We're planning a small humanoid robot for kids of eight and up and their parents, sold under our own brand and built by a contract factory. It should walk, punch, kick from one leg and dance, on voice commands or from a phone. The main selling point is teaching it: you bend its limbs by hand into a position, and it remembers and plays that back. We expect to sell 20,000 a year. I'd like it to leave the factory, packed, at about $180.

Standing with its arms down, it has to fit our shelf box: at most 400 mm tall, 200 mm wide and 120 mm deep. Keep it under 1.1 kg so a child can carry it in one hand. It should play for 1.4 hours at an average draw of 10 W, and charge from the 8.4 V, 2 A adapter with the 3.5 mm barrel plug that we already buy. There should be a USB socket for updates. A punch, from guard to straight arm, should take less than 1 s or it looks feeble. Each hand should take a 20 g toy prop.

It will live on hard floors indoors and fall over a lot, and children will force the joints. A fall from standing mustn't break anything, and neither should a 10 N pull on a hand when the arm is already at the end of its travel. It has to pass EN 71 and EN 62115, so nobody gets at the battery without a tool. I want it to look like a finished product, with no wiring hanging out of the legs.

## Design

**What one leg has to lift**

The kick sets the hardest steady load, because the whole robot then stands on one knee and one ankle. At the 1.1 kg limit the weight is 10.8 N, so every 10 mm of lever costs 0.11 N m. I aim for 0.94 kg, or 9.2 N.

The moves call for seventeen joints: one in the neck, three in each arm (shoulder pitch, shoulder roll, elbow) and five in each leg (hip roll, hip pitch, knee, ankle pitch, ankle roll). Hip yaw would make turning cleaner, but it adds two more of the costliest unit. I leave it out and accept that the robot turns by shuffling its feet.

Thigh and shin are 57 and 55 mm. With the thigh level and the weight over the hip, the knee carries 9.2 N x 57 mm = 0.53 N m. If I spent the whole 400 mm of height on the legs, the thigh would grow to about 84 mm and the same crouch would need 0.77 N m. Short legs keep the drive small. The height adds up to 23 + 33.5 + 55 + 57 + 33.5 mm to the hip roll axis, 90.5 to the shoulders and 53.6 to the crown: 346 mm.

**One drive, 340,000 times a year**

If half the factory cost goes into the joints, each gets about $5. That rules out several sizes of drive, so all seventeen joints share one servo, with a case of 37 x 20 mm and 27 mm over its raised faces. A coreless motor of 12 x 10 mm gives 3.2 mN m at stall. Four spur stages (8:42, 12:42, 10:44, 10:32) make 259 to 1, and at 73 per cent efficiency that is 0.60 N m. Without the first stage the ratio is 49, and even a lossless train would give only 0.16 N m. A further stage of 3 to 1 would cut the free speed from 300 to 100 degrees/s, too slow for the punch. A worm would hold a position without current, but a child couldn't turn it by hand, and that is the product's main feature.

The gear materials follow the tooth force. The motor pinion pushes with 3.2 mN m / 1.2 mm = 2.7 N. That is about 20 MPa at the root of the wheel's teeth, which moulded acetal bears, as it yields at about 65. At the output it is 0.6 N m / 8 mm = 75 N, so that wheel is sintered steel with hardened teeth. The second wheel is brass, and the pinions behind the motor's are hardened C45.

For falls, the third wheel holds a clutch: two disc springs press a ring with twelve dogs into grooves in the wheel's floor. I estimate that the joint slips at 0.9 N m, and between 0.7 and 1.15 as friction varies. All of that is above the motor's stall torque, so the clutch shouldn't slip in normal play. It has to be tested in grease. The position sensor is a hollow potentiometer on the output shaft, beyond the clutch, so the robot still knows its position after a slip. It costs less than a magnetic encoder.

An arm forced in shoulder pitch ends on a stop, a tooth of the nylon case standing in a groove of the output gear. In roll and at the elbow it meets the trunk, head or fork first, and those contacts have yet to be calculated. A 10 N pull at the grip, 121 mm from the shoulder pitch axis, makes 1.21 N m. At a radius of 4.03 mm that is 300 N on a face of 1.85 x 2.0 mm, or 81 MPa, with 30 MPa of shear at the root. Moist glass-filled nylon breaks at about 100 MPa, so the face has little in hand, and bending at the root must still be added.

**Links that hold a joint from both sides**

A link hung on the output alone would put a sideways pull of 1.21 N m on the ball bearing and the shaft's journal, 7.9 mm apart: about 150 N each. A fork with a second pivot opposite the output spreads them to 22 mm and 55 N. Twelve joints get such a fork, 39.4 mm over its cheeks. It is moulded in PA6-GF30, since a yearly 240,000 pays for the tools, and the same section in aluminium would weigh twice as much. The idler cheek is a separate moulding held by two screws, so the fork can go over the servo.

The links between forks are aluminium 5052-H32 sheet, 0.91 mm thick. Nylon of the same bending stiffness would be about 2.1 mm thick, and would lift the screw heads from 0.3 to 1.5 mm above the servo's raised faces. The brackets' ears sit in the corners of the servo's faces beside the raised pads, and the case screws hold them, so they need no bosses of their own. One gauge and one bend radius suit progressive dies and a multi-slide.

In the legs, roll and pitch axes are stacked 33.5 mm apart. Crossing them would shorten the leg, but it needs a second servo layout. The roll servos lie across the leg with their motors outward, so the leg's middle plane sits 9 mm outside the roll axes. Outward hip roll then stops at 27 degrees, just before the servo meets its fork.

Each sole is 60.3 x 99 mm and reaches only 12.8 mm inward of the ankle roll axis, which leaves 7.4 mm between the feet. To bring the weight over one ankle, the hips move 16.5 mm sideways, about 5 degrees over the 179 mm between the roll axes.

**Trunk, battery and leads**

The adapter's 8.4 V means two lithium cells in series. 10 W for 1.4 h is 14 Wh, and a 2,000 mAh pack at 7.4 V holds 14.8 Wh. At 82 g it lies low, in a ribbed box of the nylon tray. A folded aluminium yoke over it carries the neck and both shoulder pitch servos. Painted ABS shells give the finished look. Chest and back carry little load, but each leg hangs on the abdomen's 1.7 mm floor by four screws. The main board, speaker and buttons sit in the back shell.

A separate lead to every servo would bring seventeen bundles to the trunk. Three-core bus leads chained from servo to servo make seven. In the legs they run through the hollow idlers, the forks' webs and the brackets. Each comes with its plugs fitted, so the holes on the way pass a plug of 4.2 x 1.1 mm. Each arm's lead crosses the shoulder in an outside loop 100 mm long, in a 3 mm sleeve under a spiral wrap. I estimate its tightest bend at 10.7 mm, or 3.6 sleeve diameters, so the loop mustn't be cut shorter.

Legs and arms are built outward from thigh and elbow. Each servo is plugged while its bottom cover is off, then shut and screwed to its bracket, the yoke or, at the elbow, the wrist plate. The legs go on the abdomen, then come tray, battery, yoke with chest, arms and head. The back goes on last, and its leads let it stand 35 mm off for plugging and for service. The forks' pivot screws can be reached through their inserts.

**Check against the brief**

- Size: met, at 346 mm tall, 171 mm wide over the elbows and 103 mm from toe to back shell, with the flexible arm loops tucked down.
- Mass: not shown yet. I aim for 0.94 kg against the limit of 1.1, but the parts' masses have to be added up and a sample weighed.
- Playing time: to be tested. On paper it is 14.8 Wh / 10 W = 1.48 h, only 6 per cent over the target, and an ageing pack will lose more than that. Larger cells would cure it, but the tray's box and the yoke would have to grow with them, so I ask the buyer: must a worn pack still give 1.4 h, or only a new one? The model still has the box and yoke for the 2,000 mAh pack.
- Adapter and USB: to be tested with their plugs. Both sockets sit on the front of the main board, 6.4 mm behind the yoke's rear face, and open at the lower edge of the back. The charging socket is 5.5 mm high and ends level with the shell, so the body of the adapter's plug stays outside. The battery's lead crosses in front of the USB socket and comes within 3.1 mm of the board. A USB-C socket, about 3.2 mm high, would touch it, so I take a Micro-B socket of 2.5 mm, which leaves 0.6 mm. The body of its plug may be 8.5 mm thick and reach 9.4 mm into the shell from its rim, so that opening is 10 mm deep.
- Punch: met by calculation. At 0.25 N m the servo still turns at about 175 degrees/s, and the elbow's 95 degrees take 0.54 s. With starting and stopping I allow 0.8 s.
- Moves, teaching, voice and phone: to be tested. Every joint reports its angle, and there are two microphones and a radio, but the moves have to be tried on the floor.
- Prop: met, if its handle fits the hole through the fist, 6.3 mm at its narrowest. 20 g there, at 121 mm, adds 0.024 N m. The rest of the rated 0.25 N m would carry 190 g of arm even at the grip, and the arm is lighter and hangs closer.
- 10 N pull: not met yet. The stop's face sees 81 of about 100 MPa, without the bending at its root. The shoulder pitch joint has no second pivot, and a pull on an outstretched arm puts about 190 N on its journal and 200 N on its ball bearing. That is above the static rating of an MR85, so this joint needs a larger bearing or a second support, which isn't in the model yet.
- Fall from standing: to be tested, with the clutch and the abdomen's floor.
- EN 71 and EN 62115: to be tested. The battery is behind screws.
- No wiring outside the legs: met. The arm loops do show.
- $180: not costed. One servo design, the potentiometer, moulded forks and stamped brackets serve it, but the factory has to quote before tools are ordered.

Some weak spots stay open. Standing on one leg takes an estimated 0.23 N m at knee and ankle, against 0.25 rated, so the moves must keep the lever under 27 mm; a deep one-legged crouch is only for moments. That margin is thin for an estimate: the motors' heat in a held kick has to be measured, and the standing leg straightened if they run too hot. There is no brake, so only gear friction holds a position when the power is off. I expect about 1 degree of backlash, and since it lies ahead of the sensor, the sensor does see the limb's true angle. Changing the battery means taking the yoke off.

design.py (build123d, millimetres) builds the pieces and their assembly, and ends with product, the parts list, where each made piece names the folder of its shop programs. Part 1 of 4:

FILE: design.py
"""A toy humanoid with seventeen bus servos of one design."""

import math
from collections import defaultdict
from functools import cache
from typing import NamedTuple

from build123d import *


# ---- Skeleton. The trunk's origin lies between the hip roll axes; x is the robot's left, y its back.
SIDES = {"left": 1, "right": -1}
HIP_X = 16.5
LEG_OUT = 9  # the leg's middle plane, outside the roll axes
FORK_REACH = 21  # pivot to the outside of a fork's web
BRACKET_REACH = 12.5  # roll axis to the outside of its bracket
ROLL_TO_PITCH = FORK_REACH + BRACKET_REACH
THIGH, SHIN, ANKLE_HEIGHT = 57, 55, 23
HIP_SERVO_LEAN, KNEE_SERVO_LEAN, KNEE_FORK_LEAN, SHIN_SERVO_LEAN = 3, 27, 26, 19  # degrees forward of the link's line
SHOULDER_X, SHOULDER_Y, SHOULDER_Z = 66, 8, 90.5
PITCH_SERVO_X = 25
UPPER_ARM = 71

TRUNK_LEAN, TRUNK_BOW, NECK_TURN = -19.5, 9, -35
POSE = {"hip roll": (None, 21), "hip pitch": (44, 75), "knee": (52, 125), "shoulder pitch": (53, 80), "shoulder roll": (110, 22), "elbow": (13, 99)}
# Outward the hip roll ends just before its servo meets the fork's web, and the ankle roll before its servo meets the sole.
RANGES = {"neck": (-90, 90), "shoulder pitch": (-120, 120), "shoulder roll": (-10, 170), "elbow": (-100, 110), "hip roll": (-30, 27), "hip pitch": (-90, 90), "knee": (0, 135), "ankle pitch": (-70, 70), "ankle roll": (-25, 45)}

# ---- Shared
DRAFT = 0.7
SHEET = 0.91  # aluminium frame parts; also their inside bend radius
SMALL_PILOT, SMALL_CLEAR, SMALL_SEAT = 1.4, 1.9, 3.6  # for 1.7 mm tapping screws
LARGE_PILOT, LARGE_CLEAR, LARGE_SEAT = 1.6, 2.2, 4.4  # for 2 mm tapping screws
CORE_D, LEAD_WAY, SOCKET_H = 0.7, 3, 0.9  # a lead's cores (AWG 28), its channels, and its height over a board
PLUG_PITCH, PLUG_LENGTH, PLUG_T, SOCKET_FLOOR = 1.2, 3.8, 1.1, 0.3  # Pico-EZmate
PLUG_WAY = 4.6  # every hole that a lead is threaded through passes its plug
PACK_WAYS, PACK_PITCH, PACK_PLUG, PACK_SOCKET = 6, 2, (13.2, 8, 1.5), (16.8, 8, 2)  # Pico-Lock

# ---- Servo: the output is the z axis, the motor lies toward +x, z = 0 is the middle of the case
CASE_NEAR, CASE_FAR, CASE_HALF, CASE_CORNER, CASE_WALL = -10, 27, 10, 1.2, 1.1
CASE_FACE, PAD_FACE = 11.5, 13.5
PAD_NEAR, PAD_FAR, PAD_HALF = 7, 26, 9.6
EAR_X, EAR_Y = 22.9, 5.9  # inner corner of a bracket's ear; the raised pads keep EAR_GAP from it
EAR_GAP = 0.3
SEAM_LOW, SEAM_HIGH = -6, 7.2
SCREW_NEAR, SCREW_FAR, SCREW_Y = -7.5, 25, 8
CASE_SCREWS = [(x, y) for x in (SCREW_NEAR, SCREW_FAR) for y in (-SCREW_Y, SCREW_Y)]
CASE_BOSS = 1.9
BULGE, BULGE_HALF, BULGE_LOW = 0.6, 6.5, -3
NOTCH_X, NOTCH_TOP = 14, -10
DECK_LOW, DECK_HIGH = 0.2, 1.2
COVER_INSIDE = CASE_FACE - CASE_WALL
NOSE_D, NOSE_TOP = 10.6, 13.1
BEARING_BORE, BEARING_D, BEARING_WIDTH = 5, 8, 2  # MR85
MOTOR_D, MOTOR_LENGTH, MOTOR_BOSS, MOTOR_SHAFT, MOTOR_KNURL = 12, 10, 4, 1, 1.015  # the knurl is drawn plain, at its mean diameter
PIN_D, PIN_LENGTH, PIN_PLAY = 1.2, 12, 0.05
MAIN_PIN_LOW, SIDE_PIN_LOW = -0.2, 0.8
BOARD_TOP, SERVO_BOARD_T, SERVO_BOARD_HALF = -4.2, 0.8, 8.6
BOARD_PEGS, BOARD_PEG_D, BOARD_PEG_HOLE = [(-7.1, -4.3), (-7.1, 4.3)], 1.28, 1.2
SERVO_SOCKET_X, SERVO_SOCKET_Y, MOTOR_PAD_X, MOTOR_PAD_Y, MOTOR_PAD_PITCH = 5.4, 4, -0.4, 6.4, 2.2
SENSOR_SIZE, SENSOR_ROTOR, SENSOR_BORE, SENSOR_FLAT = (12, 11, 2.1), 5.6, 4, 1.5  # SV01 type, reads 333 degrees
BUSH_D, BUSH_LENGTH, BUSH_FLANGE, BUSH_FLANGE_T, IDLER_D = 8.5, 2.9, 10, 0.7, 6.5
BUSH_SEAT, BUSH_BARB, BUSH_SLIT, IDLER_END_PLAY = 1.8, 0.35, 2.3, 0.25


class Stage(NamedTuple):
    module: float
    pinion: int
    wheel: int
    low: float  # the wheel's faces
    high: float
    backlash: float  # taken off each of its two gears

    @property
    def centres(self):
        return self.module * (self.pinion + self.wheel) / 2


# Four spur stages, 259 to 1
STAGES = [Stage(0.3, 8, 42, 1.4, 2.6, 0.03), Stage(0.3, 12, 42, 2.8, 4, 0.03), Stage(0.3, 10, 44, 4.5, 6.9, 0.012), Stage(0.5, 10, 32, 7.2, 10.2, 0.012)]
SHIFT, TOPPING = 0.4, 0.1  # in modules: pinions are shifted out and topped, wheels are shifted in
BORE_GRIP = 0.06  # a toothed bore is this much smaller over the tips than its pinion
MOTOR_BEARING, SIDE_PIN_BEARING = -20, 15  # degrees, seen from the main pin
MAIN_PIN = Vector(STAGES[3].centres, 0)
SIDE_PIN = MAIN_PIN + Vector(STAGES[1].centres, 0).rotate(Axis.Z, SIDE_PIN_BEARING)
MOTOR_AT = MAIN_PIN + Vector(STAGES[0].centres, 0).rotate(Axis.Z, MOTOR_BEARING)
MOTOR_PINION_LOW, SECOND_BORE, SECOND_SEAT = 1, 2.381, 2.42
FIRST_SEAT, CLUTCH_SEAT = 3.9, 5  # the lower ends of two pinions are turned down to these, and leave stub teeth as keys
GATE_AT, GATE_DIMPLE_D, GATE_DIMPLE_DEPTH = (3.8, 0), 2.4, 0.35  # the first wheel's gate is sunk, so that its vestige clears the deck
CLUTCH_BORE, CLUTCH_POCKET, CLUTCH_FLOOR = 3.6, 10.4, 0.8
RING_T, RING_GAP, KEY_PLAY = 0.7, 0.05, 0.04  # the gap lets the ring bear on the flanks of its dogs alone
DOGS, DOG_INNER, DOG_HEIGHT, DOG_TIP, DOG_RAMP = 12, 3.7, 0.25, 0.4, 32
DISC_D, DISC_BORE, DISC_T, DISC_FREE = 10, 5.2, 0.25, 0.55  # disc spring DIN 2093 C 10
CLUTCH_FLANGE, CLUTCH_FLANGE_T, STEM_BORE, STEM_GRIP = 5, 0.3, 2.5, 0.015  # the bush that holds the clutch together
STEM_SINK, STEM_HEAD = 0.4, 0.3  # the depth of the pinion's countersink, and the height of the riveted head in it
JOURNAL_D, JOURNAL_PLAY, COLLAR_D = 3.98, 0.08, 5.8
STUB_LOW, STUB_FLAT, STUB_FLAT_TOP = BOARD_TOP + 0.7, 1.53, -1.5  # the flat is tight in the sensor and ends below the bearing
SPLINE_D, SPLINE_LOW, SPLINE_TOP, FLUTES, FLUTE_D, FLUTE_CIRCLE = 5, 13.5, 16.5, 8, 1.2, 5.2
SPLINE_GRIP, LEAD_IN = 0.02, 0.3  # a socket is this much tighter than the spline
SERVO_TRAVEL, STOP_HALF = 123, 38  # degrees each way to the stop inside a servo, and half of its tooth
STOP_GROOVE, STOP_DEPTH, STOP_PLAY, STOP_END_PLAY = (2.95, 5.1), 2.2, 0.15, 0.2  # the radii of its groove in the output gear
PIVOT_THREAD, PIVOT_PITCH, PIVOT_TAP_DRILL, PIVOT_THREAD_DEPTH, PIVOT_DRILL_DEPTH = 2.5, 0.45, 2.05, 5, 6  # M2.5
PIVOT_SEAT, PIVOT_CLEAR, PIVOT_HEAD_ROOM, CUP_D = 17.5, 2.7, 5.6, 7.6

# ---- Forks: the pivot is the z axis, the driven cheek lies at +z and the web toward +x
CHEEK_HALF, CHEEK_INSIDE, CHEEK_T = 9.5, 15.2, 4.5
CHEEK_ROWS = [(0, 0, 1), (1.2, 0.1, 1.1), (2.5, 0.6, 1.6), (3.7, 1.9, 2.2), (4.5, 3.9, 2.4)]  # height, inset, corner radius
WEB_T, WEB_END, WEB_TAPER = 4.4, -11, 0.27
WEB_SCREWS = [(a, b) for a in (-4, 4) for b in (-4, 4)]
WEB_HOLE, WEB_COLLAR, COLLAR_HOLE = 5.3, 6.9, 7  # the collar locates a bracket and keeps the lead off its edge
CHEEK_SCREW_X, CHEEK_SCREW_Y, CHEEK_SCREW_SEAT = 18.6, 6.2, -15.5
OVAL_D, OVAL_LENGTH, OVAL_T = 9.5, 17, 1.2
OVAL_PEGS, OVAL_PEG_D = [(5.6, -3.2), (5.6, 3.2)], 1.6
HUB_D, WINDOW_X = 9.2, 6.6
SHOULDER_HUB_D, HUB_FLANGE = 16, 1.7
PLATE_NOTCHES, PLATE_NOTCH_D, PLATE_NOTCH_LOW = [(12, -12.4), (12, 12.4)], 4, 15.6  # in the shoulder plate's edges

# ---- Hand, in the elbow servo's frame: x along the forearm, z toward the back of the hand
WRIST_END, WRIST_HALF, WRIST_EAR_T = 33.5, 13.3, 1.2
PEG_SIZE, PEG_Z, HAND_SCREW_X = (8, 6, 5), 0, 38.4
FIST_START, FIST_BACK, FIST_PALM, PLATE_TOP = 34.5, 3.8, -5.4, 8.9
GRIP_X, GRIP_Z, GRIP_INSIDE = 50.2, -3.2, 4.4  # the hole through the fist is a pentagon
FINGER_OUTLINE = [(58.9, 6), (58.2, -7.8), (49.6, -12.6), (42.6, -6.6), (42.2, 6)]  # x, z
FINGERS, FINGER_WIDTH, FINGER_ROUND = 4, 5.5, 0.9
HAND_SCREW_SEAT, HAND_PEGS = -3.6, [(55.4, -2.8), (55.4, 2.8)]

# ---- Left foot: the origin lies on the floor under the ankle, x is outward. Rows: z, x from, x to, y from, y to, fullness, rise toward +x
SOLE_H, SOLE_FLOOR, FOOT_WALL = 5, 1.6, 1.7
FOOT_ROWS = [(5, -12.8, 47.5, -54.5, 44.5, 3.3, 0), (8.5, -12.7, 47.4, -54.4, 44.4, 3.3, 0)]
DOME_ROWS = [FOOT_ROWS[1], (10.2, -12.6, 46.4, -52, 42.6, 3.2, 0.02), (12.8, -12.4, 43, -44, 37, 3, 0.05), (15.4, -12, 38, -33.5, 29.5, 3, 0.08), (17.2, -11, 33, -24.5, 22.5, 3.2, 0.1), (18.2, -9, 28, -17, 18, 3.4, 0.11)]
WELL_X, WELL_Y, WELL_WALL, WELL_SILL = (-11.1, 30), (-14.3, 17.3), 1.5, 12.4
LUG_D, LUG_T = 16.6, 4.5
SOLE_SCREWS = [(2, -36), (32, -36), (2, 29), (32, 29)]
HEEL_PIN_D, HEEL_FLANGE, HEEL_FLANGE_T, HEEL_SCREWS = 7.1, (15, 9), 1.2, [(-5.5, 0), (5.5, 0)]

# ---- Trunk
SHELL_WALL = 1.7
WAIST_Z, TRAY_TOP, TRAY_FLOOR = 51.5, 58, 1.5
ABDOMEN_ROWS = [(FORK_REACH, 22.6, 24.8, -17.5, 16), (WAIST_Z, 26.2, 30, -20.5, 21.5)]  # z, half width at the corners and in the middle, front, back
BELLY = [(21.5, 49.6, 1.2), (21.3, 44.8, 2), (12.6, 37.6, 2.5), (8, 22.6, 1.2)]  # half of the panel's outline: x, z, radius
BELLY_T, BELLY_BEVEL = 1, 1.2
MIC_X, MIC_Z, MIC_D, MIC_H, GRILLE_D, GRILLE_T = 17.2, 31.3, 4, 1.5, 5, 0.3
MIC_SCOOP = [(22.4, 41.6, 1), (13.7, 35.6, 1.5), (11.8, 28.8, 1.5), (21.4, 22.8, 1)]
SCOOP_RAMP, SCOOP_DEPTH = (11.8, 20.2), 1  # it is deepest at its point, and runs out toward the side
BELT_Z, BELT_T = 42, 0.5  # the step round the back of the waist
GRILLE_HOLE, GRILLE_PITCH = 0.45, 0.9
TRAY_SCREWS, TRAY_SEAT = [(x, y) for x in (-9, 9) for y in (-11, 10.5)], 50.7  # their heads lie in wells, under the floor's face
YOKE_FRONT, YOKE_BACK = -19.7, 25
YOKE_INSIDE, YOKE_UNDER = PITCH_SERVO_X + CASE_FACE, SHOULDER_Z + CASE_FACE
TAB_X, TAB_LOW, TAB_HIGH, TAB_INNER, REAR_TAB_INNER, TAB_TOP = 29.3, 55.4, 73, 25.8, 26.8, 77.5  # screws in the yoke's tabs, and the tabs' edges
SHELL_TOP, CHEST_SCREW_X, BACK_SCREW_SEAT = 103.3, 21, 1
# Rows: z, half width at the rim, (x, depth) where the side ends, (x, depth) where the face begins
CHEST_ROWS = [(51, 30, 29.2, 2, 23.6, 4), (60, 34, 33.2, 5.4, 28, 11.8), (70, 35.7, 34.9, 9.4, 30, 16.3), (81, 36, 35.2, 11.3, 30.5, 18.2), (90.5, 36, 35.1, 11.3, 30.5, 17.9), (94.5, 35.5, 34.6, 10.2, 30.2, 16.2), (104, 31, 30.2, 2.4, 26.8, 5)]
CHEST_FLANGE_T, CHEST_FLANGE_CORNER = 1.5, 5
BACK_ROWS = [(51, 33.2, 32.4, 11, 26.5, 15), (60, 36.3, 35.3, 16.5, 29.8, 21.5), (71, 36.5, 35.5, 18.2, 30.5, 23.3), (81, 36.5, 35.5, 18.2, 30.5, 23.3), (90.5, 36.5, 35.5, 18.1, 30.5, 23.2), (95, 36.1, 35.1, 16.6, 30.1, 21.7), (104, 32.6, 31.8, 8, 26.5, 12)]
NECK_NOTCH_ROWS = [(0, 12.4, 99), (20, 12.8, 94.6)]  # depth from the rim, half width and height of its floor
LOOP_D, LOOP_Z, WRAP_D, WRAP_PITCH = 5, 80.5, 2.2, 3.2
SLEEVE_D = 3  # silicone sleeve 2 x 3, between the cores and the spiral wrap
CUFF_D = 4.2  # glue-lined heat-shrink tube on each end of the sleeve
LOOP_SLIT, FERRULE_D, FERRULE_T = 3.8, 6, 1.2  # a ferrule on each cuff takes a pull, behind the back shell and the loop insert
HEAD_LEAD_Y, GROMMET_BORE, GROMMET_HOLE, GROMMET_D, GROMMET_LIP = 21.4, 2, 4, 6, 0.8
# Points on each arm's loop; both are 100 long, and need 88 with the arm swung fully back
LOOP_BIGHTS = {
    "left": [(45.5, 27, 75.5), (48, 26.5, 61.5), (50, 28.5, 49.5), (63.5, 34, 43), (75.5, 30.5, 51), (74, 27.5, 63)],
    "right": [(-44.5, 27, 77), (-49.5, 27, 64), (-55, 28.5, 48.5), (-67.5, 24.5, 40.5), (-74, 13.5, 44.5), (-70.5, 8.5, 57.5)],
}
BATTERY_SIZE, BATTERY_Y = (53, 35, 20.5), 2  # two 103450 cells
SHIELD_SIZE, SHIELD_T = BATTERY_SIZE[:2], 0.5  # between the cells and the screw heads above and below them
BATTERY_Z = WAIST_Z + TRAY_FLOOR + SHIELD_T  # it leaves them 2.5 mm to swell into, under the neck servo
CUSHION_SIZE, CUSHION_FREE, CUSHION_FITTED, CUSHION_Z = (32, 16), 1.5, 0.9, BATTERY_Z + 11  # foam behind and beside the battery
BATTERY_PLAY, BOX_WALL = 0.2, 1.5  # it lies in a box of the tray
BOX_HALF, BOX_TOP = BATTERY_SIZE[0] / 2 + CUSHION_FITTED, BATTERY_Z + BATTERY_SIZE[2] + SHIELD_T
BOX_FRONT, BOX_BACK = BATTERY_Y - BATTERY_SIZE[1] / 2 - BATTERY_PLAY, BATTERY_Y + BATTERY_SIZE[1] / 2 + CUSHION_FITTED
PACK_LEAD_X, PACK_LEAD_Z, PACK_NOTCH, PACK_CORE_D = 23, 71.5, 5, 1.4  # the pack's lead leaves by a notch in the box
LEAD_SLOT_X, LEAD_SLOT_Y, LEAD_WINDOW_TOP = (13.5, 21.5), (14, 21.5), 56.3  # the leg and microphone leads pass under the box's rear wall
PAD_SIZE, PAD_CORNER, PAD_X, PAD_FREE = (10, 24), 2, 19, 8.5  # foam over the battery
MAIN_BOARD_SIZE, MAIN_BOARD_T, MAIN_BOARD_DEPTH, MAIN_BOARD_Z = (49, 46), 1.6, 8, 76.6  # its rear face lies so deep in the back shell
MAIN_BOARD_SCREWS = [(x, y) for x in (-21, 21) for y in (-19.5, 19.5)]
MAIN_BOARD_EARS = (31.5, 1.2, 21.6)  # half width, lower and upper edge
BUTTON_X, BUTTON_Z, BUTTON_D, BUTTON_FLANGE, BUTTON_TRAVEL = 13, 66.4, 7, 8.6, 0.25
SWITCH_SIZE, PLUNGER_D, PLUNGER_TOP, BUTTON_TOP = (6, 6, 3.5), 3.5, 12, 13.7  # the buttons lie 1 mm under the back's face
CHARGE_X, USB_X = -8, 8
CHARGE_SIZE, CHARGE_OVERHANG, CHARGE_BORE, CHARGE_PIN = (6, 11, 5.5), 1.9, (3.6, 9.6), 1.3  # its mouth is level with the back's lower edge
USB_SIZE, USB_OVERHANG, USB_DEPTH, USB_NOTCH = (7.5, 5, 2.5), 0.8, 4.4, 10  # Micro-B, low enough for the pack's lead; the notch passes its plug's body
# Sockets on the main board: x, y, and the turn of their leads from straight down
SOCKET_PAIRS = {"leg": (20.8, -9, 0), "microphone": (20.6, 12.4, -90), "arm": (28.2, 4.9, -90), "shoulder": (28.2, 11.4, -90)}
SOCKETS = {"battery": (0, 9, 0), "neck": (-28.2, 17.9, 90), "light": (28.2, 17.9, -90), "speaker": (20.6, 6.6, -90)}
SOCKETS |= {f"{name} {limb}": (side * x, y, side * turn) for name, side in SIDES.items() for limb, (x, y, turn) in SOCKET_PAIRS.items()}
PAIR_SOCKETS = ("left microphone", "right microphone", "speaker", "light")
SPEAKER_D, SPEAKER_H, SPEAKER_Z, SPEAKER_DEPTH = 28, 5, 81, 19.5

# ---- Head: its origin lies on the neck servo's. Rows: z, half width, front, back
HEAD_WALL, BROW, CHIN_Y = 1.3, 36.5, -15.2
JAW_ROWS = [(15, 13.8, -19.5, 12.5), (18.5, 16, -21.8, 17), (24, 18.2, -24, 20.2), (30, 19.6, -26.2, 21.7), (BROW, 20.4, -28.4, 22.2)]
CROWN_ROWS = [(BROW, 20.5, -29.8, 22.3), (41.5, 19.7, -29.5, 21.6), (46.5, 18.2, -29, 20), (51.5, 16.2, -28.5, 17.6), (56.5, 13.8, -28, 14.5)]
CROWN_LINE = [(-30.4, 35), (-27.3, 41.8), (-19, 47.8), (-6, 52), (8, 53.6), (26, 52.2)]  # the top, from brow to nape: y, z
CROWN_CAMBER = 2.6  # its fall, 22 to each side
CROWN_SCOOP = [(6, -17, 2.5), (9.5, 24)]
HEAD_PLAN = [(0.3, 0.017), (0.57, 0.08), (0.79, 0.24), (0.93, 0.44), (1, 0.65), (0.93, 0.83), (0.68, 0.95), (0.33, 0.992)]  # shares of half width and length
VISOR_WINDOW = [(-1.5, 37), (-4.8, 26), (-17, 23.2), (CHIN_Y, 16.6), (-35, 16.6), (-35, 37)]  # y, z
VISOR_RIM = [(0.1, 37), (-3.5, 24.7, 0.5), (-18, 21.5), (-18, 37)]  # the facet round the window
EAR_RECESS = [(8, 37), (9.5, 29.5, 1), (15, 30.5, 1), (17, 37)]
VISOR_T, VISOR_END = 1.1, 2
STRIP_Z, STRIP_T, STRIP_HALF = 31, 1.7, 15.6
LIGHT_SCREWS, LEDS = [(-8, -8.5), (8, -8.5)], [(-5, -15), (0, -16.5), (5, -15)]
LIGHT_BOARD_T, LIGHT_SOCKET_Y = 1, -1.4
CROWN_SCREW_X, CROWN_SCREW_Z, CROWN_TAB_Y = 6, 32.5, 17.6

BASE = (Align.CENTER, Align.CENTER, Align.MIN)


# ================================================================ sketches and features
def level(z):
    return Plane.XY.offset(z)


def polygon(corners):
    """A sketch through corners (x, y) or (x, y, radius)."""
    points = [corner[:2] for corner in corners]
    clockwise = sum(a[0] * b[1] - a[1] * b[0] for a, b in zip(points, points[1:] + points[:1])) < 0
    with BuildSketch() as sketch:
        Polygon(*(points[::-1] if clockwise else points), align=None)
        for x, y, radius in (corner for corner in corners if len(corner) > 2):
            fillet(sketch.vertices().sort_by_distance((x, y, 0))[0], radius)
    return sketch.sketch


def rectangle(x0, x1, y0, y1, radius=0):
    return polygon([(x, y, radius) if radius else (x, y) for x, y in ((x0, y0), (x1, y0), (x1, y1), (x0, y1))])


def circles(d, places=((0, 0),)):
    with BuildSketch() as sketch:
        with Locations(*places):
            Circle(d / 2)
    return sketch.sketch


def about_x(half):
    """Corners of one half, closed by their mirror image in the x axis."""
    return [*half, *[(x, -y, *radius) for x, y, *radius in reversed(half)]]


def about_y(half):
    return [*half, *[(-x, y, *radius) for x, y, *radius in reversed(half)]]


def closed_spline(points, z, rise=0):
    """A smooth section in four arcs. All sections of a loft share their parameters, which keeps its surface calm."""
    count, points = len(points), [Vector(x, y, z + rise * x) for x, y in points]
    curve = Edge.make_spline(points, periodic=True, parameters=list(range(count + 1))).geom_adaptor()
    joints = [round(count * k / 4) for k in range(5)]
    arcs = [Edge.make_spline([points[k % count] for k in range(a, b + 1)], [Vector(curve.DN(k, 1)) for k in (a, b)], parameters=list(range(b - a + 1)), scale=False) for a, b in zip(joints, joints[1:])]
    return Face(Wire(arcs))


def boss(sketch, start, end, taper=0, on=Plane.XY, mode=Mode.ADD):
    """Extrudes a sketch between two heights over a plane; with a taper it narrows from start to end."""
    if not taper:
        extrude(on.offset(start) * sketch, end - start, dir=on.z_dir, mode=mode)
        return
    base = Plane(on.offset(start).origin, on.x_dir, on.z_dir * math.copysign(1, end - start))
    prisms = [Solid.extrude(face, on.z_dir * (end - start)) for face in (on.offset(start) * sketch).faces()]
    add([prism.draft([face for face in prism.faces() if abs(face.normal_at().dot(on.z_dir)) < 0.5], base, taper) for prism in prisms], mode=mode)


def pocket(sketch, start, end, taper=0, on=Plane.XY):
    boss(sketch, start, end, taper, on, Mode.SUBTRACT)


def turned(profile, mode=Mode.ADD):
    """Revolves corners (radius, z) about the z axis."""
    revolve(Plane.XZ * polygon(profile), Axis.Z, mode=mode)


def teeth(module, count, shift, backlash, topping=0):
    """An involute gear of 20 degrees, with a tooth on the x axis."""
    pressure, pitch = math.radians(20), module * count / 2
    base, tip, root = pitch * math.cos(pressure), pitch + module * (1 + shift - topping), pitch - module * (1.25 - shift)
    thickness = module * (math.pi / 2 + 2 * shift * math.tan(pressure)) - backlash

    def flank(radius, tooth, side):
        roll = math.acos(min(base / radius, 1))
        half = thickness / (2 * pitch) + math.tan(pressure) - pressure - math.tan(roll) + roll
        angle = 2 * math.pi * (tooth % count) / count + side * half
        return radius * math.cos(angle), radius * math.sin(angle), 0

    radii, edges = [root, (max(root, base) + tip) / 2, tip], []
    for k in range(count):
        edges += [Edge.make_three_point_arc(*[flank(r, k, -1) for r in radii]), Edge.make_line(flank(tip, k, -1), flank(tip, k, 1))]
        edges += [Edge.make_three_point_arc(*[flank(r, k, 1) for r in radii[::-1]]), Edge.make_line(flank(root, k, 1), flank(root, k + 1, -1))]
    return Face(Wire(edges))


def pinion_teeth(stage):
    return teeth(stage.module, stage.pinion, SHIFT, stage.backlash, TOPPING)


def toothed_bore(stage, seat):
    """A bore that grips a pinion's stub teeth"""
    return teeth(stage.module - BORE_GRIP / (stage.pinion + 2 + 2 * SHIFT), stage.pinion, SHIFT, stage.backlash, TOPPING) & circles(seat - BORE_GRIP)


def stepped_pinion(stage, seat, low, shoulder, top):
    """Below the shoulder its teeth are turned down to the seat's diameter."""
    boss(pinion_teeth(stage), low, top)
    turned([(seat / 2, low), (seat, low), (seat, shoulder), (seat / 2, shoulder)], Mode.SUBTRACT)


def wheel_teeth(stage):
    return teeth(stage.module, stage.wheel, -SHIFT, stage.backlash)


def spline(grip=0):
    """The section of a servo's output; with a grip, that of its socket"""
    with BuildSketch() as sketch:
        Circle((SPLINE_D - grip) / 2)
        with PolarLocations(FLUTE_CIRCLE / 2, FLUTES):
            Circle((FLUTE_D + grip) / 2, mode=Mode.SUBTRACT)
    return sketch.sketch


def lead_in(d, z, way, on=Plane.XY):
    """Chamfers the mouth of a bore at the height z; way is 1 if the bore runs upward from there."""
    cone = polygon([(0, z - way * 0.1), (d / 2 + LEAD_IN + 0.1, z - way * 0.1), (d / 2 - 0.1, z + way * (LEAD_IN + 0.1)), (0, z + way * (LEAD_IN + 0.1))])
    revolve(on * (Plane.XZ * cone), Axis(on.origin, on.z_dir), mode=Mode.SUBTRACT)


def spline_socket(on=Plane.XY):
    """A link is pressed onto the output, and the pivot screw clamps the socket's floor to the shaft's end"""
    pocket(spline(SPLINE_GRIP), SPLINE_LOW - 0.5, SPLINE_TOP, on=on)
    lead_in(FLUTE_CIRCLE - FLUTE_D + 0.1, SPLINE_LOW, 1, on)
    pocket(circles(PIVOT_CLEAR), SPLINE_TOP, PIVOT_SEAT, on=on)


def sector(inner, outer, half):
    """A part of a ring, so many degrees to each side of -x."""
    inside, outside = ([Vector(-radius, 0).rotate(Axis.Z, angle) for angle in (-half, 0, half)] for radius in (inner, outer))
    with BuildSketch() as sketch:
        with BuildLine():
            ThreePointArc(*inside)
            Line(inside[2], outside[2])
            ThreePointArc(*outside[::-1])
            Line(outside[0], inside[0])
        make_face()
    return sketch.sketch


class Panel(NamedTuple):
    """A flat of a sheet part. holes: (x, y, d). flanges: (start, end, angle, Panel), with this flat to the right of start-end.
    A flange's x runs along that line from the foot of this flat's origin, and its y starts where the bend ends."""

    corners: list
    holes: list = ()
    flanges: list = ()
    windows: list = ()


def fold(panel, plane=Plane.XY):
    """Adds a flat, its bends and its flanges to the part; all bends go toward the flat's +z."""
    with BuildSketch(mode=Mode.PRIVATE) as flat:
        add(polygon(panel.corners))
        for window in panel.windows:
            add(polygon(window), mode=Mode.SUBTRACT)
        for x, y, d in panel.holes:
            add(circles(d, [(x, y)]), mode=Mode.SUBTRACT)
    boss(flat.sketch, 0, SHEET, on=plane)
    for start, end, angle, flange in panel.flanges:
        start, end = Vector(start), Vector(end)
        along = (end - start).normalized()
        edge = plane.location * Plane(start - along * start.dot(along), along, (0, 0, 1)).location
        centre = Plane(edge * Pos(0, 0, 2 * SHEET))
        revolve(edge * Rot(90, 0, 0) * rectangle(start.dot(along), end.dot(along), 0, SHEET), Axis(centre.origin, centre.x_dir), angle)
        fold(flange, Plane(centre.location * Rot(angle, 0, 0) * Pos(0, 0, -2 * SHEET)))


# ================================================================ servo
def case_outline():
    return rectangle(CASE_NEAR, CASE_FAR, -CASE_HALF, CASE_HALF, CASE_CORNER)


def case_room(wall=CASE_WALL, far=CASE_FAR - CASE_WALL):
    """The inside of the case, between its corner bosses."""
    side, inner = CASE_HALF - wall, SCREW_Y - CASE_BOSS
    half = [(CASE_NEAR + wall, inner), (SCREW_NEAR + CASE_BOSS, inner, 1.8), (SCREW_NEAR + CASE_BOSS, side)]
    half += [(SCREW_FAR - CASE_BOSS, side), (SCREW_FAR - CASE_BOSS, inner, 1.8), (far, inner)] if far > SCREW_FAR else [(far, side, 0.5)]
    return polygon(about_x(half))


def pad_outline(inset=0):
    """The raised pad on both covers, notched for the screws at the motor end."""
    x, y = EAR_X - EAR_GAP - inset, EAR_Y - EAR_GAP - inset
    return polygon(about_x([(PAD_NEAR + inset, PAD_HALF - inset, 1.5), (x, PAD_HALF - inset, 0.6), (x, y, 1.2), (PAD_FAR - inset, y, 0.6)]))


def cover_blank(seam, way):
    """The tray that both covers share; way is 1 for the gear cover."""
    boss(case_outline(), seam, way * CASE_FACE, DRAFT)
    boss(pad_outline(), way * CASE_FACE, way * PAD_FACE)
    pocket(case_room(), seam, way * COVER_INSIDE, DRAFT)
    pocket(pad_outline(1), way * COVER_INSIDE, way * (PAD_FACE - CASE_WALL))
    pocket(circles(SMALL_CLEAR, CASE_SCREWS), seam, way * CASE_FACE)


def cover_tongues(x):
    """Two tongues that locate a cover in the middle case"""
    side = CASE_HALF - CASE_WALL
    with BuildSketch() as sketch:
        with Locations((x, side - 0.5), (x, 0.5 - side)):
            Rectangle(4, 0.8)
    return sketch.sketch


def make_gear_cover():
    with BuildPart() as cover:
        cover_blank(SEAM_HIGH, 1)
        boss(circles(NOSE_D), CASE_FACE, NOSE_TOP)
        pocket(circles(BEARING_D - 0.02), COVER_INSIDE, COVER_INSIDE + BEARING_WIDTH)
        lead_in(BEARING_D, COVER_INSIDE, 1)
        pocket(circles(BEARING_D - 1.3), COVER_INSIDE, NOSE_TOP)
        # Seats of the two gear pins
        boss(circles(3.2, [MAIN_PIN]), PAD_FACE - 1, COVER_INSIDE)
        boss(circles(3.2, [SIDE_PIN]), PAD_FACE - 1, STAGES[2].high + 0.3, DRAFT)
        pocket(circles(PIN_D, [MAIN_PIN]), COVER_INSIDE, MAIN_PIN_LOW + PIN_LENGTH)
        pocket(circles(PIN_D, [SIDE_PIN]), SEAM_HIGH, SIDE_PIN_LOW + PIN_LENGTH)
        boss(cover_tongues(12), SEAM_HIGH + 1.6, SEAM_HIGH - 1)
        for side in (-1, 1):
            boss(rectangle(9.9, 14.1, side * 7.9, side * 9.2), PAD_FACE - 1, SEAM_HIGH + 0.3, DRAFT)
        # The ring over the main pin
        with BuildSketch(level(PAD_FACE)):
            with Locations(MAIN_PIN):
                Circle(1.6)
                Circle(0.6, mode=Mode.SUBTRACT)
        extrude(amount=-0.25, mode=Mode.SUBTRACT)
    return cover.part


def make_middle_case():
    with BuildPart() as case:
        boss(case_outline(), SEAM_HIGH, SEAM_LOW, DRAFT)
        # The shallow swelling on each end
        for end, way in ((CASE_NEAR, -1), (CASE_FAR, 1)):
            with BuildSketch(mode=Mode.PRIVATE) as swelling:
                with BuildLine():
                    ThreePointArc((end - way * 0.3, -BULGE_HALF), (end + way * BULGE, 0), (end - way * 0.3, BULGE_HALF))
                    Polyline((end - way * 0.3, BULGE_HALF), (end - way, BULGE_HALF), (end - way, -BULGE_HALF), (end - way * 0.3, -BULGE_HALF))
                make_face()
            boss(swelling.sketch, SEAM_HIGH, BULGE_LOW, DRAFT)
        # Gear room, with the output's journal and the side pin's post
        pocket(case_room(), SEAM_HIGH, DECK_HIGH, DRAFT)
        boss(circles(6.4), DECK_HIGH, STAGES[3].low - 0.4, DRAFT)
        boss(circles(3.2, [SIDE_PIN + (SIDE_PIN - MAIN_PIN).normalized() * 0.3]), DECK_HIGH, STAGES[1].low - 0.1)
        boss(circles(FIRST_SEAT + 0.5, [MAIN_PIN]), DECK_HIGH, STAGES[0].low - 0.05)
        # The stop: a tooth that stands in the output gear's groove, ribbed to three walls; 10 N on a fist give 81 MPa on its face and 30 of shear at its root
        inner, outer = STOP_GROOVE[0] + STOP_PLAY, STOP_GROOVE[1] - STOP_PLAY
        boss(sector(2.8, outer + 0.1, STOP_HALF + 2), DECK_HIGH, STAGES[3].low - 0.4, DRAFT)
        boss(rectangle(CASE_NEAR + 0.6, -inner, -0.6, 0.6), DECK_HIGH, STAGES[3].low - 0.6, DRAFT)
        boss(rectangle(-inner - 0.7, -inner + 0.7, 0.6 - CASE_HALF, CASE_HALF - 0.6), DECK_HIGH, STAGES[3].low - 0.6, DRAFT)
        boss(sector(inner, outer, STOP_HALF), STAGES[3].low - 0.4, STAGES[3].low + STOP_DEPTH - STOP_END_PLAY)
        # Board room with its ledge, motor seat and lead room
        pocket(case_room(far=SERVO_BOARD_HALF + 0.3), SEAM_LOW, BOARD_TOP)
        pocket(case_room(CASE_WALL + 0.8, SERVO_BOARD_HALF + 0.2), BOARD_TOP, DECK_LOW, DRAFT)
        pocket(circles(MOTOR_D + 0.12, [MOTOR_AT]), SEAM_LOW, DECK_LOW, 0.6)
        post_x, post_y, end = SCREW_FAR - CASE_BOSS, SCREW_Y - CASE_BOSS, CASE_FAR - CASE_WALL - 0.2
        lead_room = [(10, 2.4, 0.4), (14.5, 4.8), (21, 4.8), (24.6, 0.6, 0.4), (end, 0.6, 0.4), (end, post_y, 0.5), (post_x, post_y, 1), (post_x, 8.7, 0.5), (10, 8.7, 0.5)]
        pocket(polygon(lead_room), SEAM_LOW, DECK_LOW, DRAFT)
        # The board is pressed onto two pegs, which keep the sensor from turning
        for x, y in BOARD_PEGS:
            boss(rectangle(CASE_NEAR + 0.8, x + 0.8, y - math.copysign(0.8, y), math.copysign(SCREW_Y - CASE_BOSS + 0.4, y), 0.4), DECK_LOW + 0.1, BOARD_TOP, DRAFT)
        boss(circles(BOARD_PEG_D, BOARD_PEGS), BOARD_TOP, BOARD_TOP - SERVO_BOARD_T)
        boss(circles(BOARD_PEG_D, BOARD_PEGS), BOARD_TOP - SERVO_BOARD_T, BOARD_TOP - SERVO_BOARD_T - 0.4, 25)
        # Three tongues close the cover's slots behind the leads
        boss(slot_tongues(), SEAM_LOW, NOTCH_TOP, 0.55)
        pocket(circles(JOURNAL_D + JOURNAL_PLAY), DECK_LOW, SEAM_HIGH)
        lead_in(JOURNAL_D + JOURNAL_PLAY, STAGES[3].low - 0.4, -1)
        pocket(circles(MOTOR_BOSS + 0.05, [MOTOR_AT]), DECK_LOW, DECK_HIGH)
        pocket(circles(PIN_D - 0.012, [MAIN_PIN]), MAIN_PIN_LOW, SEAM_HIGH)
        pocket(circles(PIN_D - 0.012, [SIDE_PIN]), SIDE_PIN_LOW, SEAM_HIGH)
        pocket(circles(SMALL_PILOT, CASE_SCREWS), SEAM_LOW, SEAM_HIGH)
    return case.part


def lead_notches():
    with BuildSketch() as sketch:
        with Locations((NOTCH_X, CASE_HALF - 0.6), (NOTCH_X, 0.6 - CASE_HALF)):
            Rectangle(LEAD_WAY, 3)
        with Locations((CASE_FAR - 1, 0)):
            Rectangle(4, LEAD_WAY - 0.4)
    return sketch.sketch


def slot_tongues():
    """They fill the lead slots from the seam up to the notches"""
    inset = 0.2 + CASE_WALL / 2
    with BuildSketch() as sketch:
        with Locations((NOTCH_X, CASE_HALF - inset), (NOTCH_X, inset - CASE_HALF)):
            Rectangle(LEAD_WAY - 0.3, CASE_WALL)
        with Locations((CASE_FAR - inset, 0)):
            Rectangle(CASE_WALL, LEAD_WAY - 0.7)
    return sketch.sketch


def make_bottom_cover():
    """It goes on over the plugged leads: its slots are open toward the seam."""
    with BuildPart() as cover:
        cover_blank(SEAM_LOW, -1)
        boss(circles(BUSH_D + 2), -COVER_INSIDE, BUSH_SEAT - CASE_FACE)
        pocket(circles(BUSH_D), -CASE_FACE, SEAM_LOW)
        # The tongues hold the board on its ledge, two studs hold the motor in its seat
        boss(cover_tongues(0), SEAM_LOW - 1.6, BOARD_TOP - SERVO_BOARD_T)
        for side in (-1, 1):
            boss(rectangle(-2.1, 2.1, side * 7.9, side * (CASE_HALF - 0.5)), -COVER_INSIDE - 0.05, SEAM_LOW - 0.3, DRAFT)
        boss(circles(1.6, [MOTOR_AT + (0, 4), MOTOR_AT - (0, 4)]), -PAD_FACE + 1, DECK_LOW - MOTOR_LENGTH)
        pocket(lead_notches(), -PAD_FACE, SEAM_LOW, DRAFT)
    return cover.part


def make_idler_bush():
    """A clip bearing: its slit lets the barb pass the cover's hole."""
    bore, outside = IDLER_D / 2 + 0.1, BUSH_D / 2
    face, catch, end = -CASE_FACE - BUSH_FLANGE_T, BUSH_SEAT + 0.15 - CASE_FACE, BUSH_LENGTH - CASE_FACE
    barb = [(outside, catch), (outside + BUSH_BARB, catch), (outside + BUSH_BARB, catch + 0.2), (outside - 0.1, end)]
    with BuildPart() as bush:
        turned([(bore + 0.3, face), (BUSH_FLANGE / 2, face), (BUSH_FLANGE / 2, -CASE_FACE), (outside, -CASE_FACE), *barb, (bore, end), (bore, face + 0.3)])
        pocket(rectangle(0, BUSH_FLANGE, -BUSH_SLIT / 2, BUSH_SLIT / 2), face, end)
    return bush.part


def make_motor_pinion():
    with BuildPart() as pinion:
        boss(pinion_teeth(STAGES[0]), MOTOR_PINION_LOW, STAGES[0].high)
        pocket(circles(MOTOR_SHAFT), MOTOR_PINION_LOW, STAGES[0].high)
        lead_in(MOTOR_SHAFT, MOTOR_PINION_LOW, 1)
    return pinion.part


def make_first_wheel():
    """Pressed onto the stub teeth of its steel pinion."""
    stage = STAGES[0]
    with BuildPart() as wheel:
        boss(wheel_teeth(stage), stage.low, stage.high)
        pocket(toothed_bore(STAGES[1], FIRST_SEAT), stage.low, stage.high)
        pocket(circles(GATE_DIMPLE_D, [GATE_AT]), stage.low, stage.low + GATE_DIMPLE_DEPTH)
    return wheel.part


def make_first_pinion():
    wheel, stage = STAGES[0], STAGES[1]
    with BuildPart() as pinion:
        stepped_pinion(stage, FIRST_SEAT, wheel.low, wheel.high, stage.high + 0.1)
        pocket(circles(PIN_D + PIN_PLAY), wheel.low, stage.high + 0.1)
    return pinion.part


def make_second_wheel():
    stage = STAGES[1]
    with BuildPart() as wheel:
        boss(wheel_teeth(stage), stage.low, stage.high)
        pocket(circles(SECOND_BORE), stage.low, stage.high)
    return wheel.part


def make_second_pinion():
    wheel, stage, seat = STAGES[1], STAGES[2], SECOND_SEAT / 2
    with BuildPart() as pinion:
        turned([(0, wheel.low), (seat - 0.15, wheel.low), (seat, wheel.low + 0.15), (seat, wheel.high), (0, wheel.high)])
        boss(pinion_teeth(stage), wheel.high, stage.high + 0.1)
        pocket(circles(PIN_D + PIN_PLAY), wheel.low, stage.high + 0.1)
    return pinion.part


# The clutch runs in the gears' grease. Two disc springs in series press the dogs of a steel ring into the wheel's floor with 43 N, and with 58 N
# when the ring has climbed out. The joint then slips at 0.9 N m with a friction of 0.1, at 0.7 with 0.05 and at 1.15 with 0.15
CLUTCH_LOW, CLUTCH_TOP = STAGES[2].low + CLUTCH_FLOOR, STAGES[3].high + 0.1
RING_LOW = CLUTCH_LOW + RING_GAP
RING_TOP, DISC_TOP = RING_LOW + RING_T, STAGES[2].high
DISC_FITTED = (DISC_TOP - RING_TOP) / 2


def dogs(low, high, inner, d):
    """Radial ridges that point down, from the radius inner out to the diameter d. The ring's dogs and the wheel's grooves share their flanks."""
    tip, top = (DOG_TIP / 2 + (z - RING_LOW + DOG_HEIGHT) / math.tan(math.radians(DOG_RAMP)) for z in (low, high))
    with BuildPart(mode=Mode.PRIVATE) as ridges:
        for place in PolarLocations(0, DOGS).local_locations:
            boss(polygon(about_y([(tip, low), (top, high)])), inner, d / 2, on=Plane(place * Plane.YZ.location))
        boss(circles(d), low, high, mode=Mode.INTERSECT)
    return ridges.part


def clutch_pocket():
    pocket(circles(CLUTCH_POCKET), CLUTCH_LOW, STAGES[2].high)
    add(dogs(CLUTCH_LOW - DOG_HEIGHT, CLUTCH_LOW, DOG_INNER - 0.2, CLUTCH_POCKET), mode=Mode.SUBTRACT)
    pocket(circles(CLUTCH_BORE), STAGES[2].low, CLUTCH_LOW)


def make_clutch_wheel():
    stage = STAGES[2]
    with BuildPart() as wheel:
        boss(wheel_teeth(stage), stage.low, stage.high)
        clutch_pocket()
    return wheel.part


def ring_bore():
    """It slides on the pinion's stub teeth."""
    stage = STAGES[3]
    with BuildSketch() as sketch:
        add(teeth(stage.module, stage.pinion, SHIFT, stage.backlash - KEY_PLAY))
        Circle(CLUTCH_SEAT / 2 + KEY_PLAY, mode=Mode.INTERSECT)
        Circle(stage.module * (stage.pinion / 2 - 1.25 + SHIFT) + KEY_PLAY)
    return sketch.sketch


def make_clutch_ring():
    with BuildPart() as ring:
        boss(circles(DISC_D), RING_LOW, RING_TOP)
        add(dogs(RING_LOW - DOG_HEIGHT, RING_LOW, DOG_INNER, DISC_D))
        pocket(ring_bore(), RING_LOW, RING_TOP)
    return ring.part


def make_clutch_spring():
    """Drawn as fitted, standing on the edge of its bore."""
    bore, rim = DISC_BORE / 2, DISC_D / 2
    with BuildPart() as disc:
        turned([(bore, 0), (rim, DISC_FITTED - DISC_T), (rim, DISC_FITTED), (bore, DISC_T)])
    return disc.part


def make_clutch_pinion():
    """The springs bear on its shoulder."""
    with BuildPart() as pinion:
        stepped_pinion(STAGES[3], CLUTCH_SEAT, RING_LOW, DISC_TOP, CLUTCH_TOP)
        pocket(circles(STEM_BORE), RING_LOW, CLUTCH_TOP)
        lead_in(STEM_BORE - 0.3, RING_LOW, 1)
        turned([(0, CLUTCH_TOP), (STEM_BORE / 2 + STEM_SINK, CLUTCH_TOP), (STEM_BORE / 2, CLUTCH_TOP - STEM_SINK), (0, CLUTCH_TOP - STEM_SINK)], Mode.SUBTRACT)
    return pinion.part

def clutch_bush_profile(top):
    """Corners (radius, z) from the top down: the stem that is pressed into the pinion, the wheel's journal, and the flange under the wheel."""
    stem, journal, flange, wheel = (STEM_BORE + STEM_GRIP) / 2, (CLUTCH_BORE - PIN_PLAY) / 2, CLUTCH_FLANGE / 2, STAGES[2].low
    return [(stem, top), (stem, RING_LOW), (journal, RING_LOW), (journal, wheel), (flange, wheel), (flange, wheel - CLUTCH_FLANGE_T)]


def drilled_bush(profile):
    bore = (PIN_D + PIN_PLAY) / 2
    turned([(bore, profile[0][1]), *profile, (bore, profile[-1][1])])


def make_clutch_bush():
    """The pinion is pressed down to its shoulder, which sets the springs' height; then its end is riveted into the pinion's countersink."""
    with BuildPart() as bush:
        drilled_bush([((STEM_BORE + STEM_GRIP) / 2 + STEM_HEAD, CLUTCH_TOP - STEM_SINK + STEM_HEAD), *clutch_bush_profile(CLUTCH_TOP - STEM_SINK)])
    return bush.part


def stop_groove():
    return sector(*STOP_GROOVE, SERVO_TRAVEL + STOP_HALF)


def sensor_flat():
    """It drives the position sensor."""
    return rectangle(STUB_FLAT, JOURNAL_D, -JOURNAL_D, JOURNAL_D)


def output_blank():
    """As pressed: spline and journal keep their sections up to the wheel, and each chamfer ends in a land."""
    wheel = STAGES[3]
    boss(wheel_teeth(wheel), wheel.low, wheel.high)
    boss(circles(COLLAR_D), wheel.high, COVER_INSIDE, 10)
    boss(circles(COLLAR_D), wheel.low, wheel.low - 0.2, 10)
    boss(spline(), COVER_INSIDE, SPLINE_TOP)
    boss(circles(JOURNAL_D), wheel.low - 0.2, STUB_LOW)
    pocket(sensor_flat(), STUB_LOW, STUB_FLAT_TOP)
    pocket(stop_groove(), wheel.low, wheel.low + STOP_DEPTH)
    for d, end, way in ((SPLINE_D, SPLINE_TOP, -1), (JOURNAL_D, STUB_LOW, 1)):
        turned([(d / 2 - 0.45, end), (d, end), (d, end + way * LEAD_IN), (d / 2 - 0.15, end + way * LEAD_IN)], Mode.SUBTRACT)


def make_output_gear():
    thread, drilled = SPLINE_TOP - PIVOT_THREAD_DEPTH, SPLINE_TOP - PIVOT_DRILL_DEPTH
    with BuildPart() as gear:
        output_blank()
        turned([(0, SPLINE_TOP), (PIVOT_THREAD / 2, SPLINE_TOP), (PIVOT_THREAD / 2, thread), (PIVOT_TAP_DRILL / 2, thread), (PIVOT_TAP_DRILL / 2, drilled), (0, drilled - 0.6)], Mode.SUBTRACT)
    return gear.part


def servo_board_outline():
    x, y = SCREW_NEAR + CASE_BOSS + 0.3, SCREW_Y - CASE_BOSS - 0.3
    return about_x([(-SERVO_BOARD_HALF, y), (x, y, 1.5), (x, SERVO_BOARD_HALF), (SERVO_BOARD_HALF, SERVO_BOARD_HALF, 0.8)])


def make_servo_board():
    with BuildPart() as board:
        boss(polygon(servo_board_outline()), 0, SERVO_BOARD_T)
        pocket(circles(BOARD_PEG_HOLE, BOARD_PEGS), 0, SERVO_BOARD_T)
    return board.part


def make_motor():
    with BuildPart() as can:
        low = DECK_LOW - MOTOR_LENGTH
        turned([(0, low), (MOTOR_D / 2, low), (MOTOR_D / 2, DECK_LOW - 0.4), (MOTOR_D / 2 - 0.4, DECK_LOW), (MOTOR_BOSS / 2, DECK_LOW), (MOTOR_BOSS / 2, DECK_LOW + 0.6), (0, DECK_LOW + 0.6)])
        pocket(circles(MOTOR_SHAFT + 0.04), low, DECK_HIGH)
    return can.part


def make_motor_shaft():
    """Its rear end stands on the anvil while the pinion is pressed on, flush with its tip."""
    with BuildPart() as shaft:
        boss(circles(MOTOR_SHAFT), DECK_LOW - MOTOR_LENGTH, MOTOR_PINION_LOW)
        boss(circles(MOTOR_KNURL), MOTOR_PINION_LOW, STAGES[0].high)
    return shaft.part


def make_gear_pin():
    with BuildPart() as pin:
        Cylinder(PIN_D / 2, PIN_LENGTH, align=BASE)
        chamfer(pin.edges().filter_by(GeomType.CIRCLE), 0.15)
    return pin.part


def bearing_ring(bore, outside):
    boss(circles(outside), 0, BEARING_WIDTH)
    pocket(circles(bore), 0, BEARING_WIDTH)


def make_bearing_inner():
    with BuildPart() as ring:
        bearing_ring(BEARING_BORE, 6.1)
    return ring.part


def make_bearing_outer():
    with BuildPart() as ring:
        bearing_ring(6.2, BEARING_D)
    return ring.part


def make_sensor():
    with BuildPart() as body:
        Box(*SENSOR_SIZE, align=BASE)
        chamfer(body.edges().filter_by(Axis.Z).group_by(Axis.X)[0], 2)
        pocket(circles(SENSOR_ROTOR + 0.06), 0, SENSOR_SIZE[2])
    return body.part


def make_sensor_rotor():
    with BuildPart() as rotor:
        boss(circles(SENSOR_ROTOR), 0.1, SENSOR_SIZE[2])
        with BuildSketch():
            Circle(SENSOR_BORE / 2)
            add(rectangle(SENSOR_FLAT, SENSOR_BORE, -SENSOR_BORE, SENSOR_BORE), mode=Mode.SUBTRACT)
        extrude(amount=SENSOR_SIZE[2], mode=Mode.SUBTRACT)
    return rotor.part


def plug_section(ways, grip=0):
    """One corner is cut off as a key; the cores leave toward -y."""
    x, y = (PLUG_PITCH * (ways + 0.5) - grip) / 2, PLUG_LENGTH / 2
    return polygon([(-x, -y), (x, -y), (x, y), (0.6 - x, y), (-x, y - 0.6)])


def make_plug(ways):
    with BuildPart() as plug:
        boss(plug_section(ways), SOCKET_FLOOR, SOCKET_FLOOR + PLUG_T)
    return plug.part


def make_socket(ways):
    top, half = SOCKET_FLOOR + PLUG_T, PLUG_PITCH * ways / 2
    with BuildPart() as socket:
        Box(PLUG_PITCH * (ways + 1.5), PLUG_LENGTH + 0.7, top, align=BASE)
        pocket(plug_section(ways, 0.03), SOCKET_FLOOR, top)
        pocket(rectangle(-half, half, -PLUG_LENGTH, 0), SOCKET_FLOOR + 0.2, top)
    return socket.part


def pack_plug_body(grip=0, mode=Mode.ADD):
    """The plug slides in from -y; one edge is cut off as a key."""
    (width, length, height), middle = PACK_PLUG, PACK_SOCKET[2] / 2
    x, low, high = (width - grip) / 2, middle - height / 2, middle + height / 2
    boss(polygon([(-x, low), (x, low), (x, high), (0.6 - x, high), (-x, high - 0.6)]), -2, length - 2, on=Plane.XZ, mode=mode)


def make_pack_plug():
    with BuildPart() as plug:
        pack_plug_body()
    return plug.part


def make_pack_socket():
    with BuildPart() as socket:
        Box(*PACK_SOCKET, align=BASE)
        pack_plug_body(0.03, Mode.SUBTRACT)
    return socket.part


def make_ferrule():
    """It passes the plug, and is crimped on the sleeve's cuff once the idler cheek is threaded on; drawn before crimping"""
    with BuildPart() as ferrule:
        boss(circles(FERRULE_D), 0, FERRULE_T)
        pocket(circles(PLUG_WAY), 0, FERRULE_T)
    return ferrule.part


def make_screw(d, length, head, height, pointed=True):
    """A pan head screw with a cross recess; the head bears on z = 0."""
    tip = [(0.09 * d, -length), (d / 2, 0.8 * d - length)] if pointed else [(0.38 * d, -length), (d / 2, 0.12 * d - length)]
    with BuildPart() as screw:
        turned([(0, -length), *tip, (d / 2, 0), (head / 2, 0), (head / 2, 0.5 * height), (0.32 * head, height), (0, height)])
        with BuildSketch(level(height)):
            Rectangle(0.55 * head, 0.13 * head)
            Rectangle(0.13 * head, 0.55 * head)
        extrude(amount=-0.6 * height, mode=Mode.SUBTRACT)
    return screw.part


# ================================================================ forks
def cheek_section(half, inset, radius):
    with BuildSketch() as sketch:
        with BuildLine():
            side, web = half - inset, FORK_REACH - inset
            ThreePointArc((0, side), (-side, 0), (0, -side))
            FilletPolyline((0, -side), (web, -side), (web, side), (0, side), radius=radius)
        make_face()
    return sketch.sketch


def cheek(half, way):
    """The cushion-shaped cheek, with the recess of its oval insert and its ribbed inside."""
    inside, outside = way * CHEEK_INSIDE, way * (CHEEK_INSIDE + CHEEK_T)
    loft([level(inside + way * z) * cheek_section(half, inset, radius) for z, inset, radius in CHEEK_ROWS])
    pocket(oval(0.1), outside, outside - way * OVAL_T)
    with BuildSketch(level(inside), mode=Mode.PRIVATE) as cells:
        with Locations((11.6, 0)):
            with GridLocations(2.9, 5.2, 3, 3):
                RectangleRounded(2, 4.2, 0.4)
    extrude(cells.sketch, way * 2, mode=Mode.SUBTRACT)


def oval(grow=0):
    with BuildSketch() as sketch:
        with Locations(((OVAL_LENGTH - OVAL_D) / 2, 0)):
            SlotOverall(OVAL_LENGTH + grow, OVAL_D + grow)
    return sketch.sketch


def web_section(taper):
    half, inside = CHEEK_HALF - taper, FORK_REACH - WEB_T + taper
    return polygon(about_x([(inside, half), (FORK_REACH, half, CHEEK_ROWS[0][2])]))


def web_plane():
    """On the web's inside; its x is the fork's y, its y the fork's z."""
    return Plane.YZ.offset(FORK_REACH - WEB_T)


def make_fork():
    with BuildPart() as fork:
        cheek(CHEEK_HALF, 1)
        loft([level(CHEEK_INSIDE) * web_section(0), level(WEB_END) * web_section(WEB_TAPER)], ruled=True)
        boss(circles(10), CHEEK_INSIDE, SPLINE_LOW)
        spline_socket()
        pocket(circles(CUP_D + 0.1), PIVOT_SEAT, PIVOT_SEAT + 2)
        # Web: collar, lead hole and channel, pilots for the bracket and for the idler cheek
        boss(circles(WEB_COLLAR), WEB_T, WEB_T + SHEET, on=web_plane())
        pocket(circles(WEB_HOLE), -1, WEB_T + SHEET, on=web_plane())
        pocket(circles(SMALL_PILOT, WEB_SCREWS), -1, WEB_T, on=web_plane())
        boss(rectangle(FORK_REACH - WEB_T - 1, FORK_REACH - WEB_T + 2.1, -LEAD_WAY / 2, LEAD_WAY / 2), WEB_END, 0, DRAFT, mode=Mode.SUBTRACT)
        pocket(circles(SMALL_PILOT, [(CHEEK_SCREW_X, y) for y in (-CHEEK_SCREW_Y, CHEEK_SCREW_Y)]), WEB_END, WEB_END + 6.2)
        for y in (-6, -2, 2, 6):  # cored from the bracket's side, between ribs
            pocket(rectangle(y - 1.5, y + 1.5, 6.4, 14.4, 0.6), WEB_T, WEB_T - 2.6, on=web_plane())
    return fork.part


def make_idler_cheek():
    outside, end = -CHEEK_INSIDE - CHEEK_T, BUSH_LENGTH - CASE_FACE - 0.3
    screws = [(CHEEK_SCREW_X, y) for y in (-CHEEK_SCREW_Y, CHEEK_SCREW_Y)]
    with BuildPart() as idler:
        cheek(CHEEK_HALF - WEB_TAPER + 0.05, -1)
        loft([level(-CHEEK_INSIDE) * web_section(WEB_TAPER - 0.05), level(WEB_END) * web_section(WEB_TAPER)], ruled=True)
        shoulder = -CASE_FACE - BUSH_FLANGE_T - IDLER_END_PLAY
        turned([(0, -CHEEK_INSIDE), (HUB_D / 2, -CHEEK_INSIDE), (HUB_D / 2, shoulder), (IDLER_D / 2, shoulder), (IDLER_D / 2, end - 0.3), (IDLER_D / 2 - 0.2, end), (0, end)])
        pocket(circles(PLUG_WAY + 0.2), outside, end, 0.6)
        pocket(circles(FERRULE_D + 0.2), outside, outside + OVAL_T + FERRULE_T + 0.1)
        # The lead leaves the hub under the insert and comes in beside the web, by a window that passes its plug
        pocket(rectangle(0, WINDOW_X + PLUG_WAY, -LEAD_WAY / 2, LEAD_WAY / 2), outside + OVAL_T, -CHEEK_INSIDE - 1)
        pocket(rectangle(WINDOW_X, FORK_REACH - WEB_T + 2.1, -LEAD_WAY / 2, LEAD_WAY / 2), WEB_END, -CHEEK_INSIDE - 1.9, DRAFT)
        pocket(circles(OVAL_PEG_D, OVAL_PEGS), outside, -CHEEK_INSIDE)
        pocket(circles(SMALL_CLEAR, screws), outside, WEB_END)
        pocket(circles(SMALL_SEAT, screws), outside, CHEEK_SCREW_SEAT, DRAFT)
    return idler.part


def pivot_cup(rim):
    """The ring round the pivot screw's head."""
    turned([(PIVOT_HEAD_ROOM / 2, PIVOT_SEAT), (CUP_D / 2 - 0.2, PIVOT_SEAT), (CUP_D / 2, PIVOT_SEAT + 0.3), (CUP_D / 2, rim), (PIVOT_HEAD_ROOM / 2, rim)])


def make_pivot_insert():
    face = CHEEK_INSIDE + CHEEK_T
    with BuildPart() as insert:
        boss(oval(), face - OVAL_T, face)
        pivot_cup(face)
        pocket(circles(PIVOT_HEAD_ROOM), PIVOT_SEAT, face)
        turned([(PIVOT_HEAD_ROOM / 2, face - 0.6), (CUP_D / 2 - 0.3, face), (PIVOT_HEAD_ROOM / 2, face)], Mode.SUBTRACT)
    return insert.part


def idler_oval():
    face = -CHEEK_INSIDE - CHEEK_T
    boss(oval(), face + OVAL_T, face)
    boss(circles(OVAL_PEG_D - 0.06, OVAL_PEGS), face + OVAL_T, face + OVAL_T + 2.5)
    return face


def make_idler_insert():
    with BuildPart() as insert:
        face = idler_oval()
        turned([(3, face), (3.3, face + 0.3), (3.6, face)], Mode.SUBTRACT)
        pocket(circles(1), face, face + 0.2)
    return insert.part


def make_loop_insert():
    """On the shoulders the arm's cable loop enters through the insert, whose slit snaps over the sleeve's cuff"""
    with BuildPart() as insert:
        face = idler_oval()
        pocket(circles(PLUG_WAY), face, face + OVAL_T)
        pocket(rectangle(-OVAL_D, 0, -LOOP_SLIT / 2, LOOP_SLIT / 2), face, face + OVAL_T)
    return insert.part


def make_shoulder_hub():
    face = SHOULDER_X - FORK_REACH - PITCH_SERVO_X
    with BuildPart() as hub:
        boss(circles(SHOULDER_HUB_D), face, PAD_FACE + 0.5, 1.5)
        boss(circles(7.4), PAD_FACE + 0.5, SPLINE_LOW)
        spline_socket()
        pocket(circles(PIVOT_HEAD_ROOM), PIVOT_SEAT, face)
        pocket(circles(COLLAR_HOLE), face - 1, face)
        for x, y in WEB_SCREWS:
            with BuildSketch(mode=Mode.PRIVATE) as notch:
                SlotCenterPoint((x * 1.5, y * 1.5), (x, y), SMALL_SEAT + 0.3)
            pocket(notch.sketch, SPLINE_LOW, face - HUB_FLANGE, 2.5)
        pocket(circles(SMALL_CLEAR, WEB_SCREWS), face - HUB_FLANGE, face)
    return hub.part
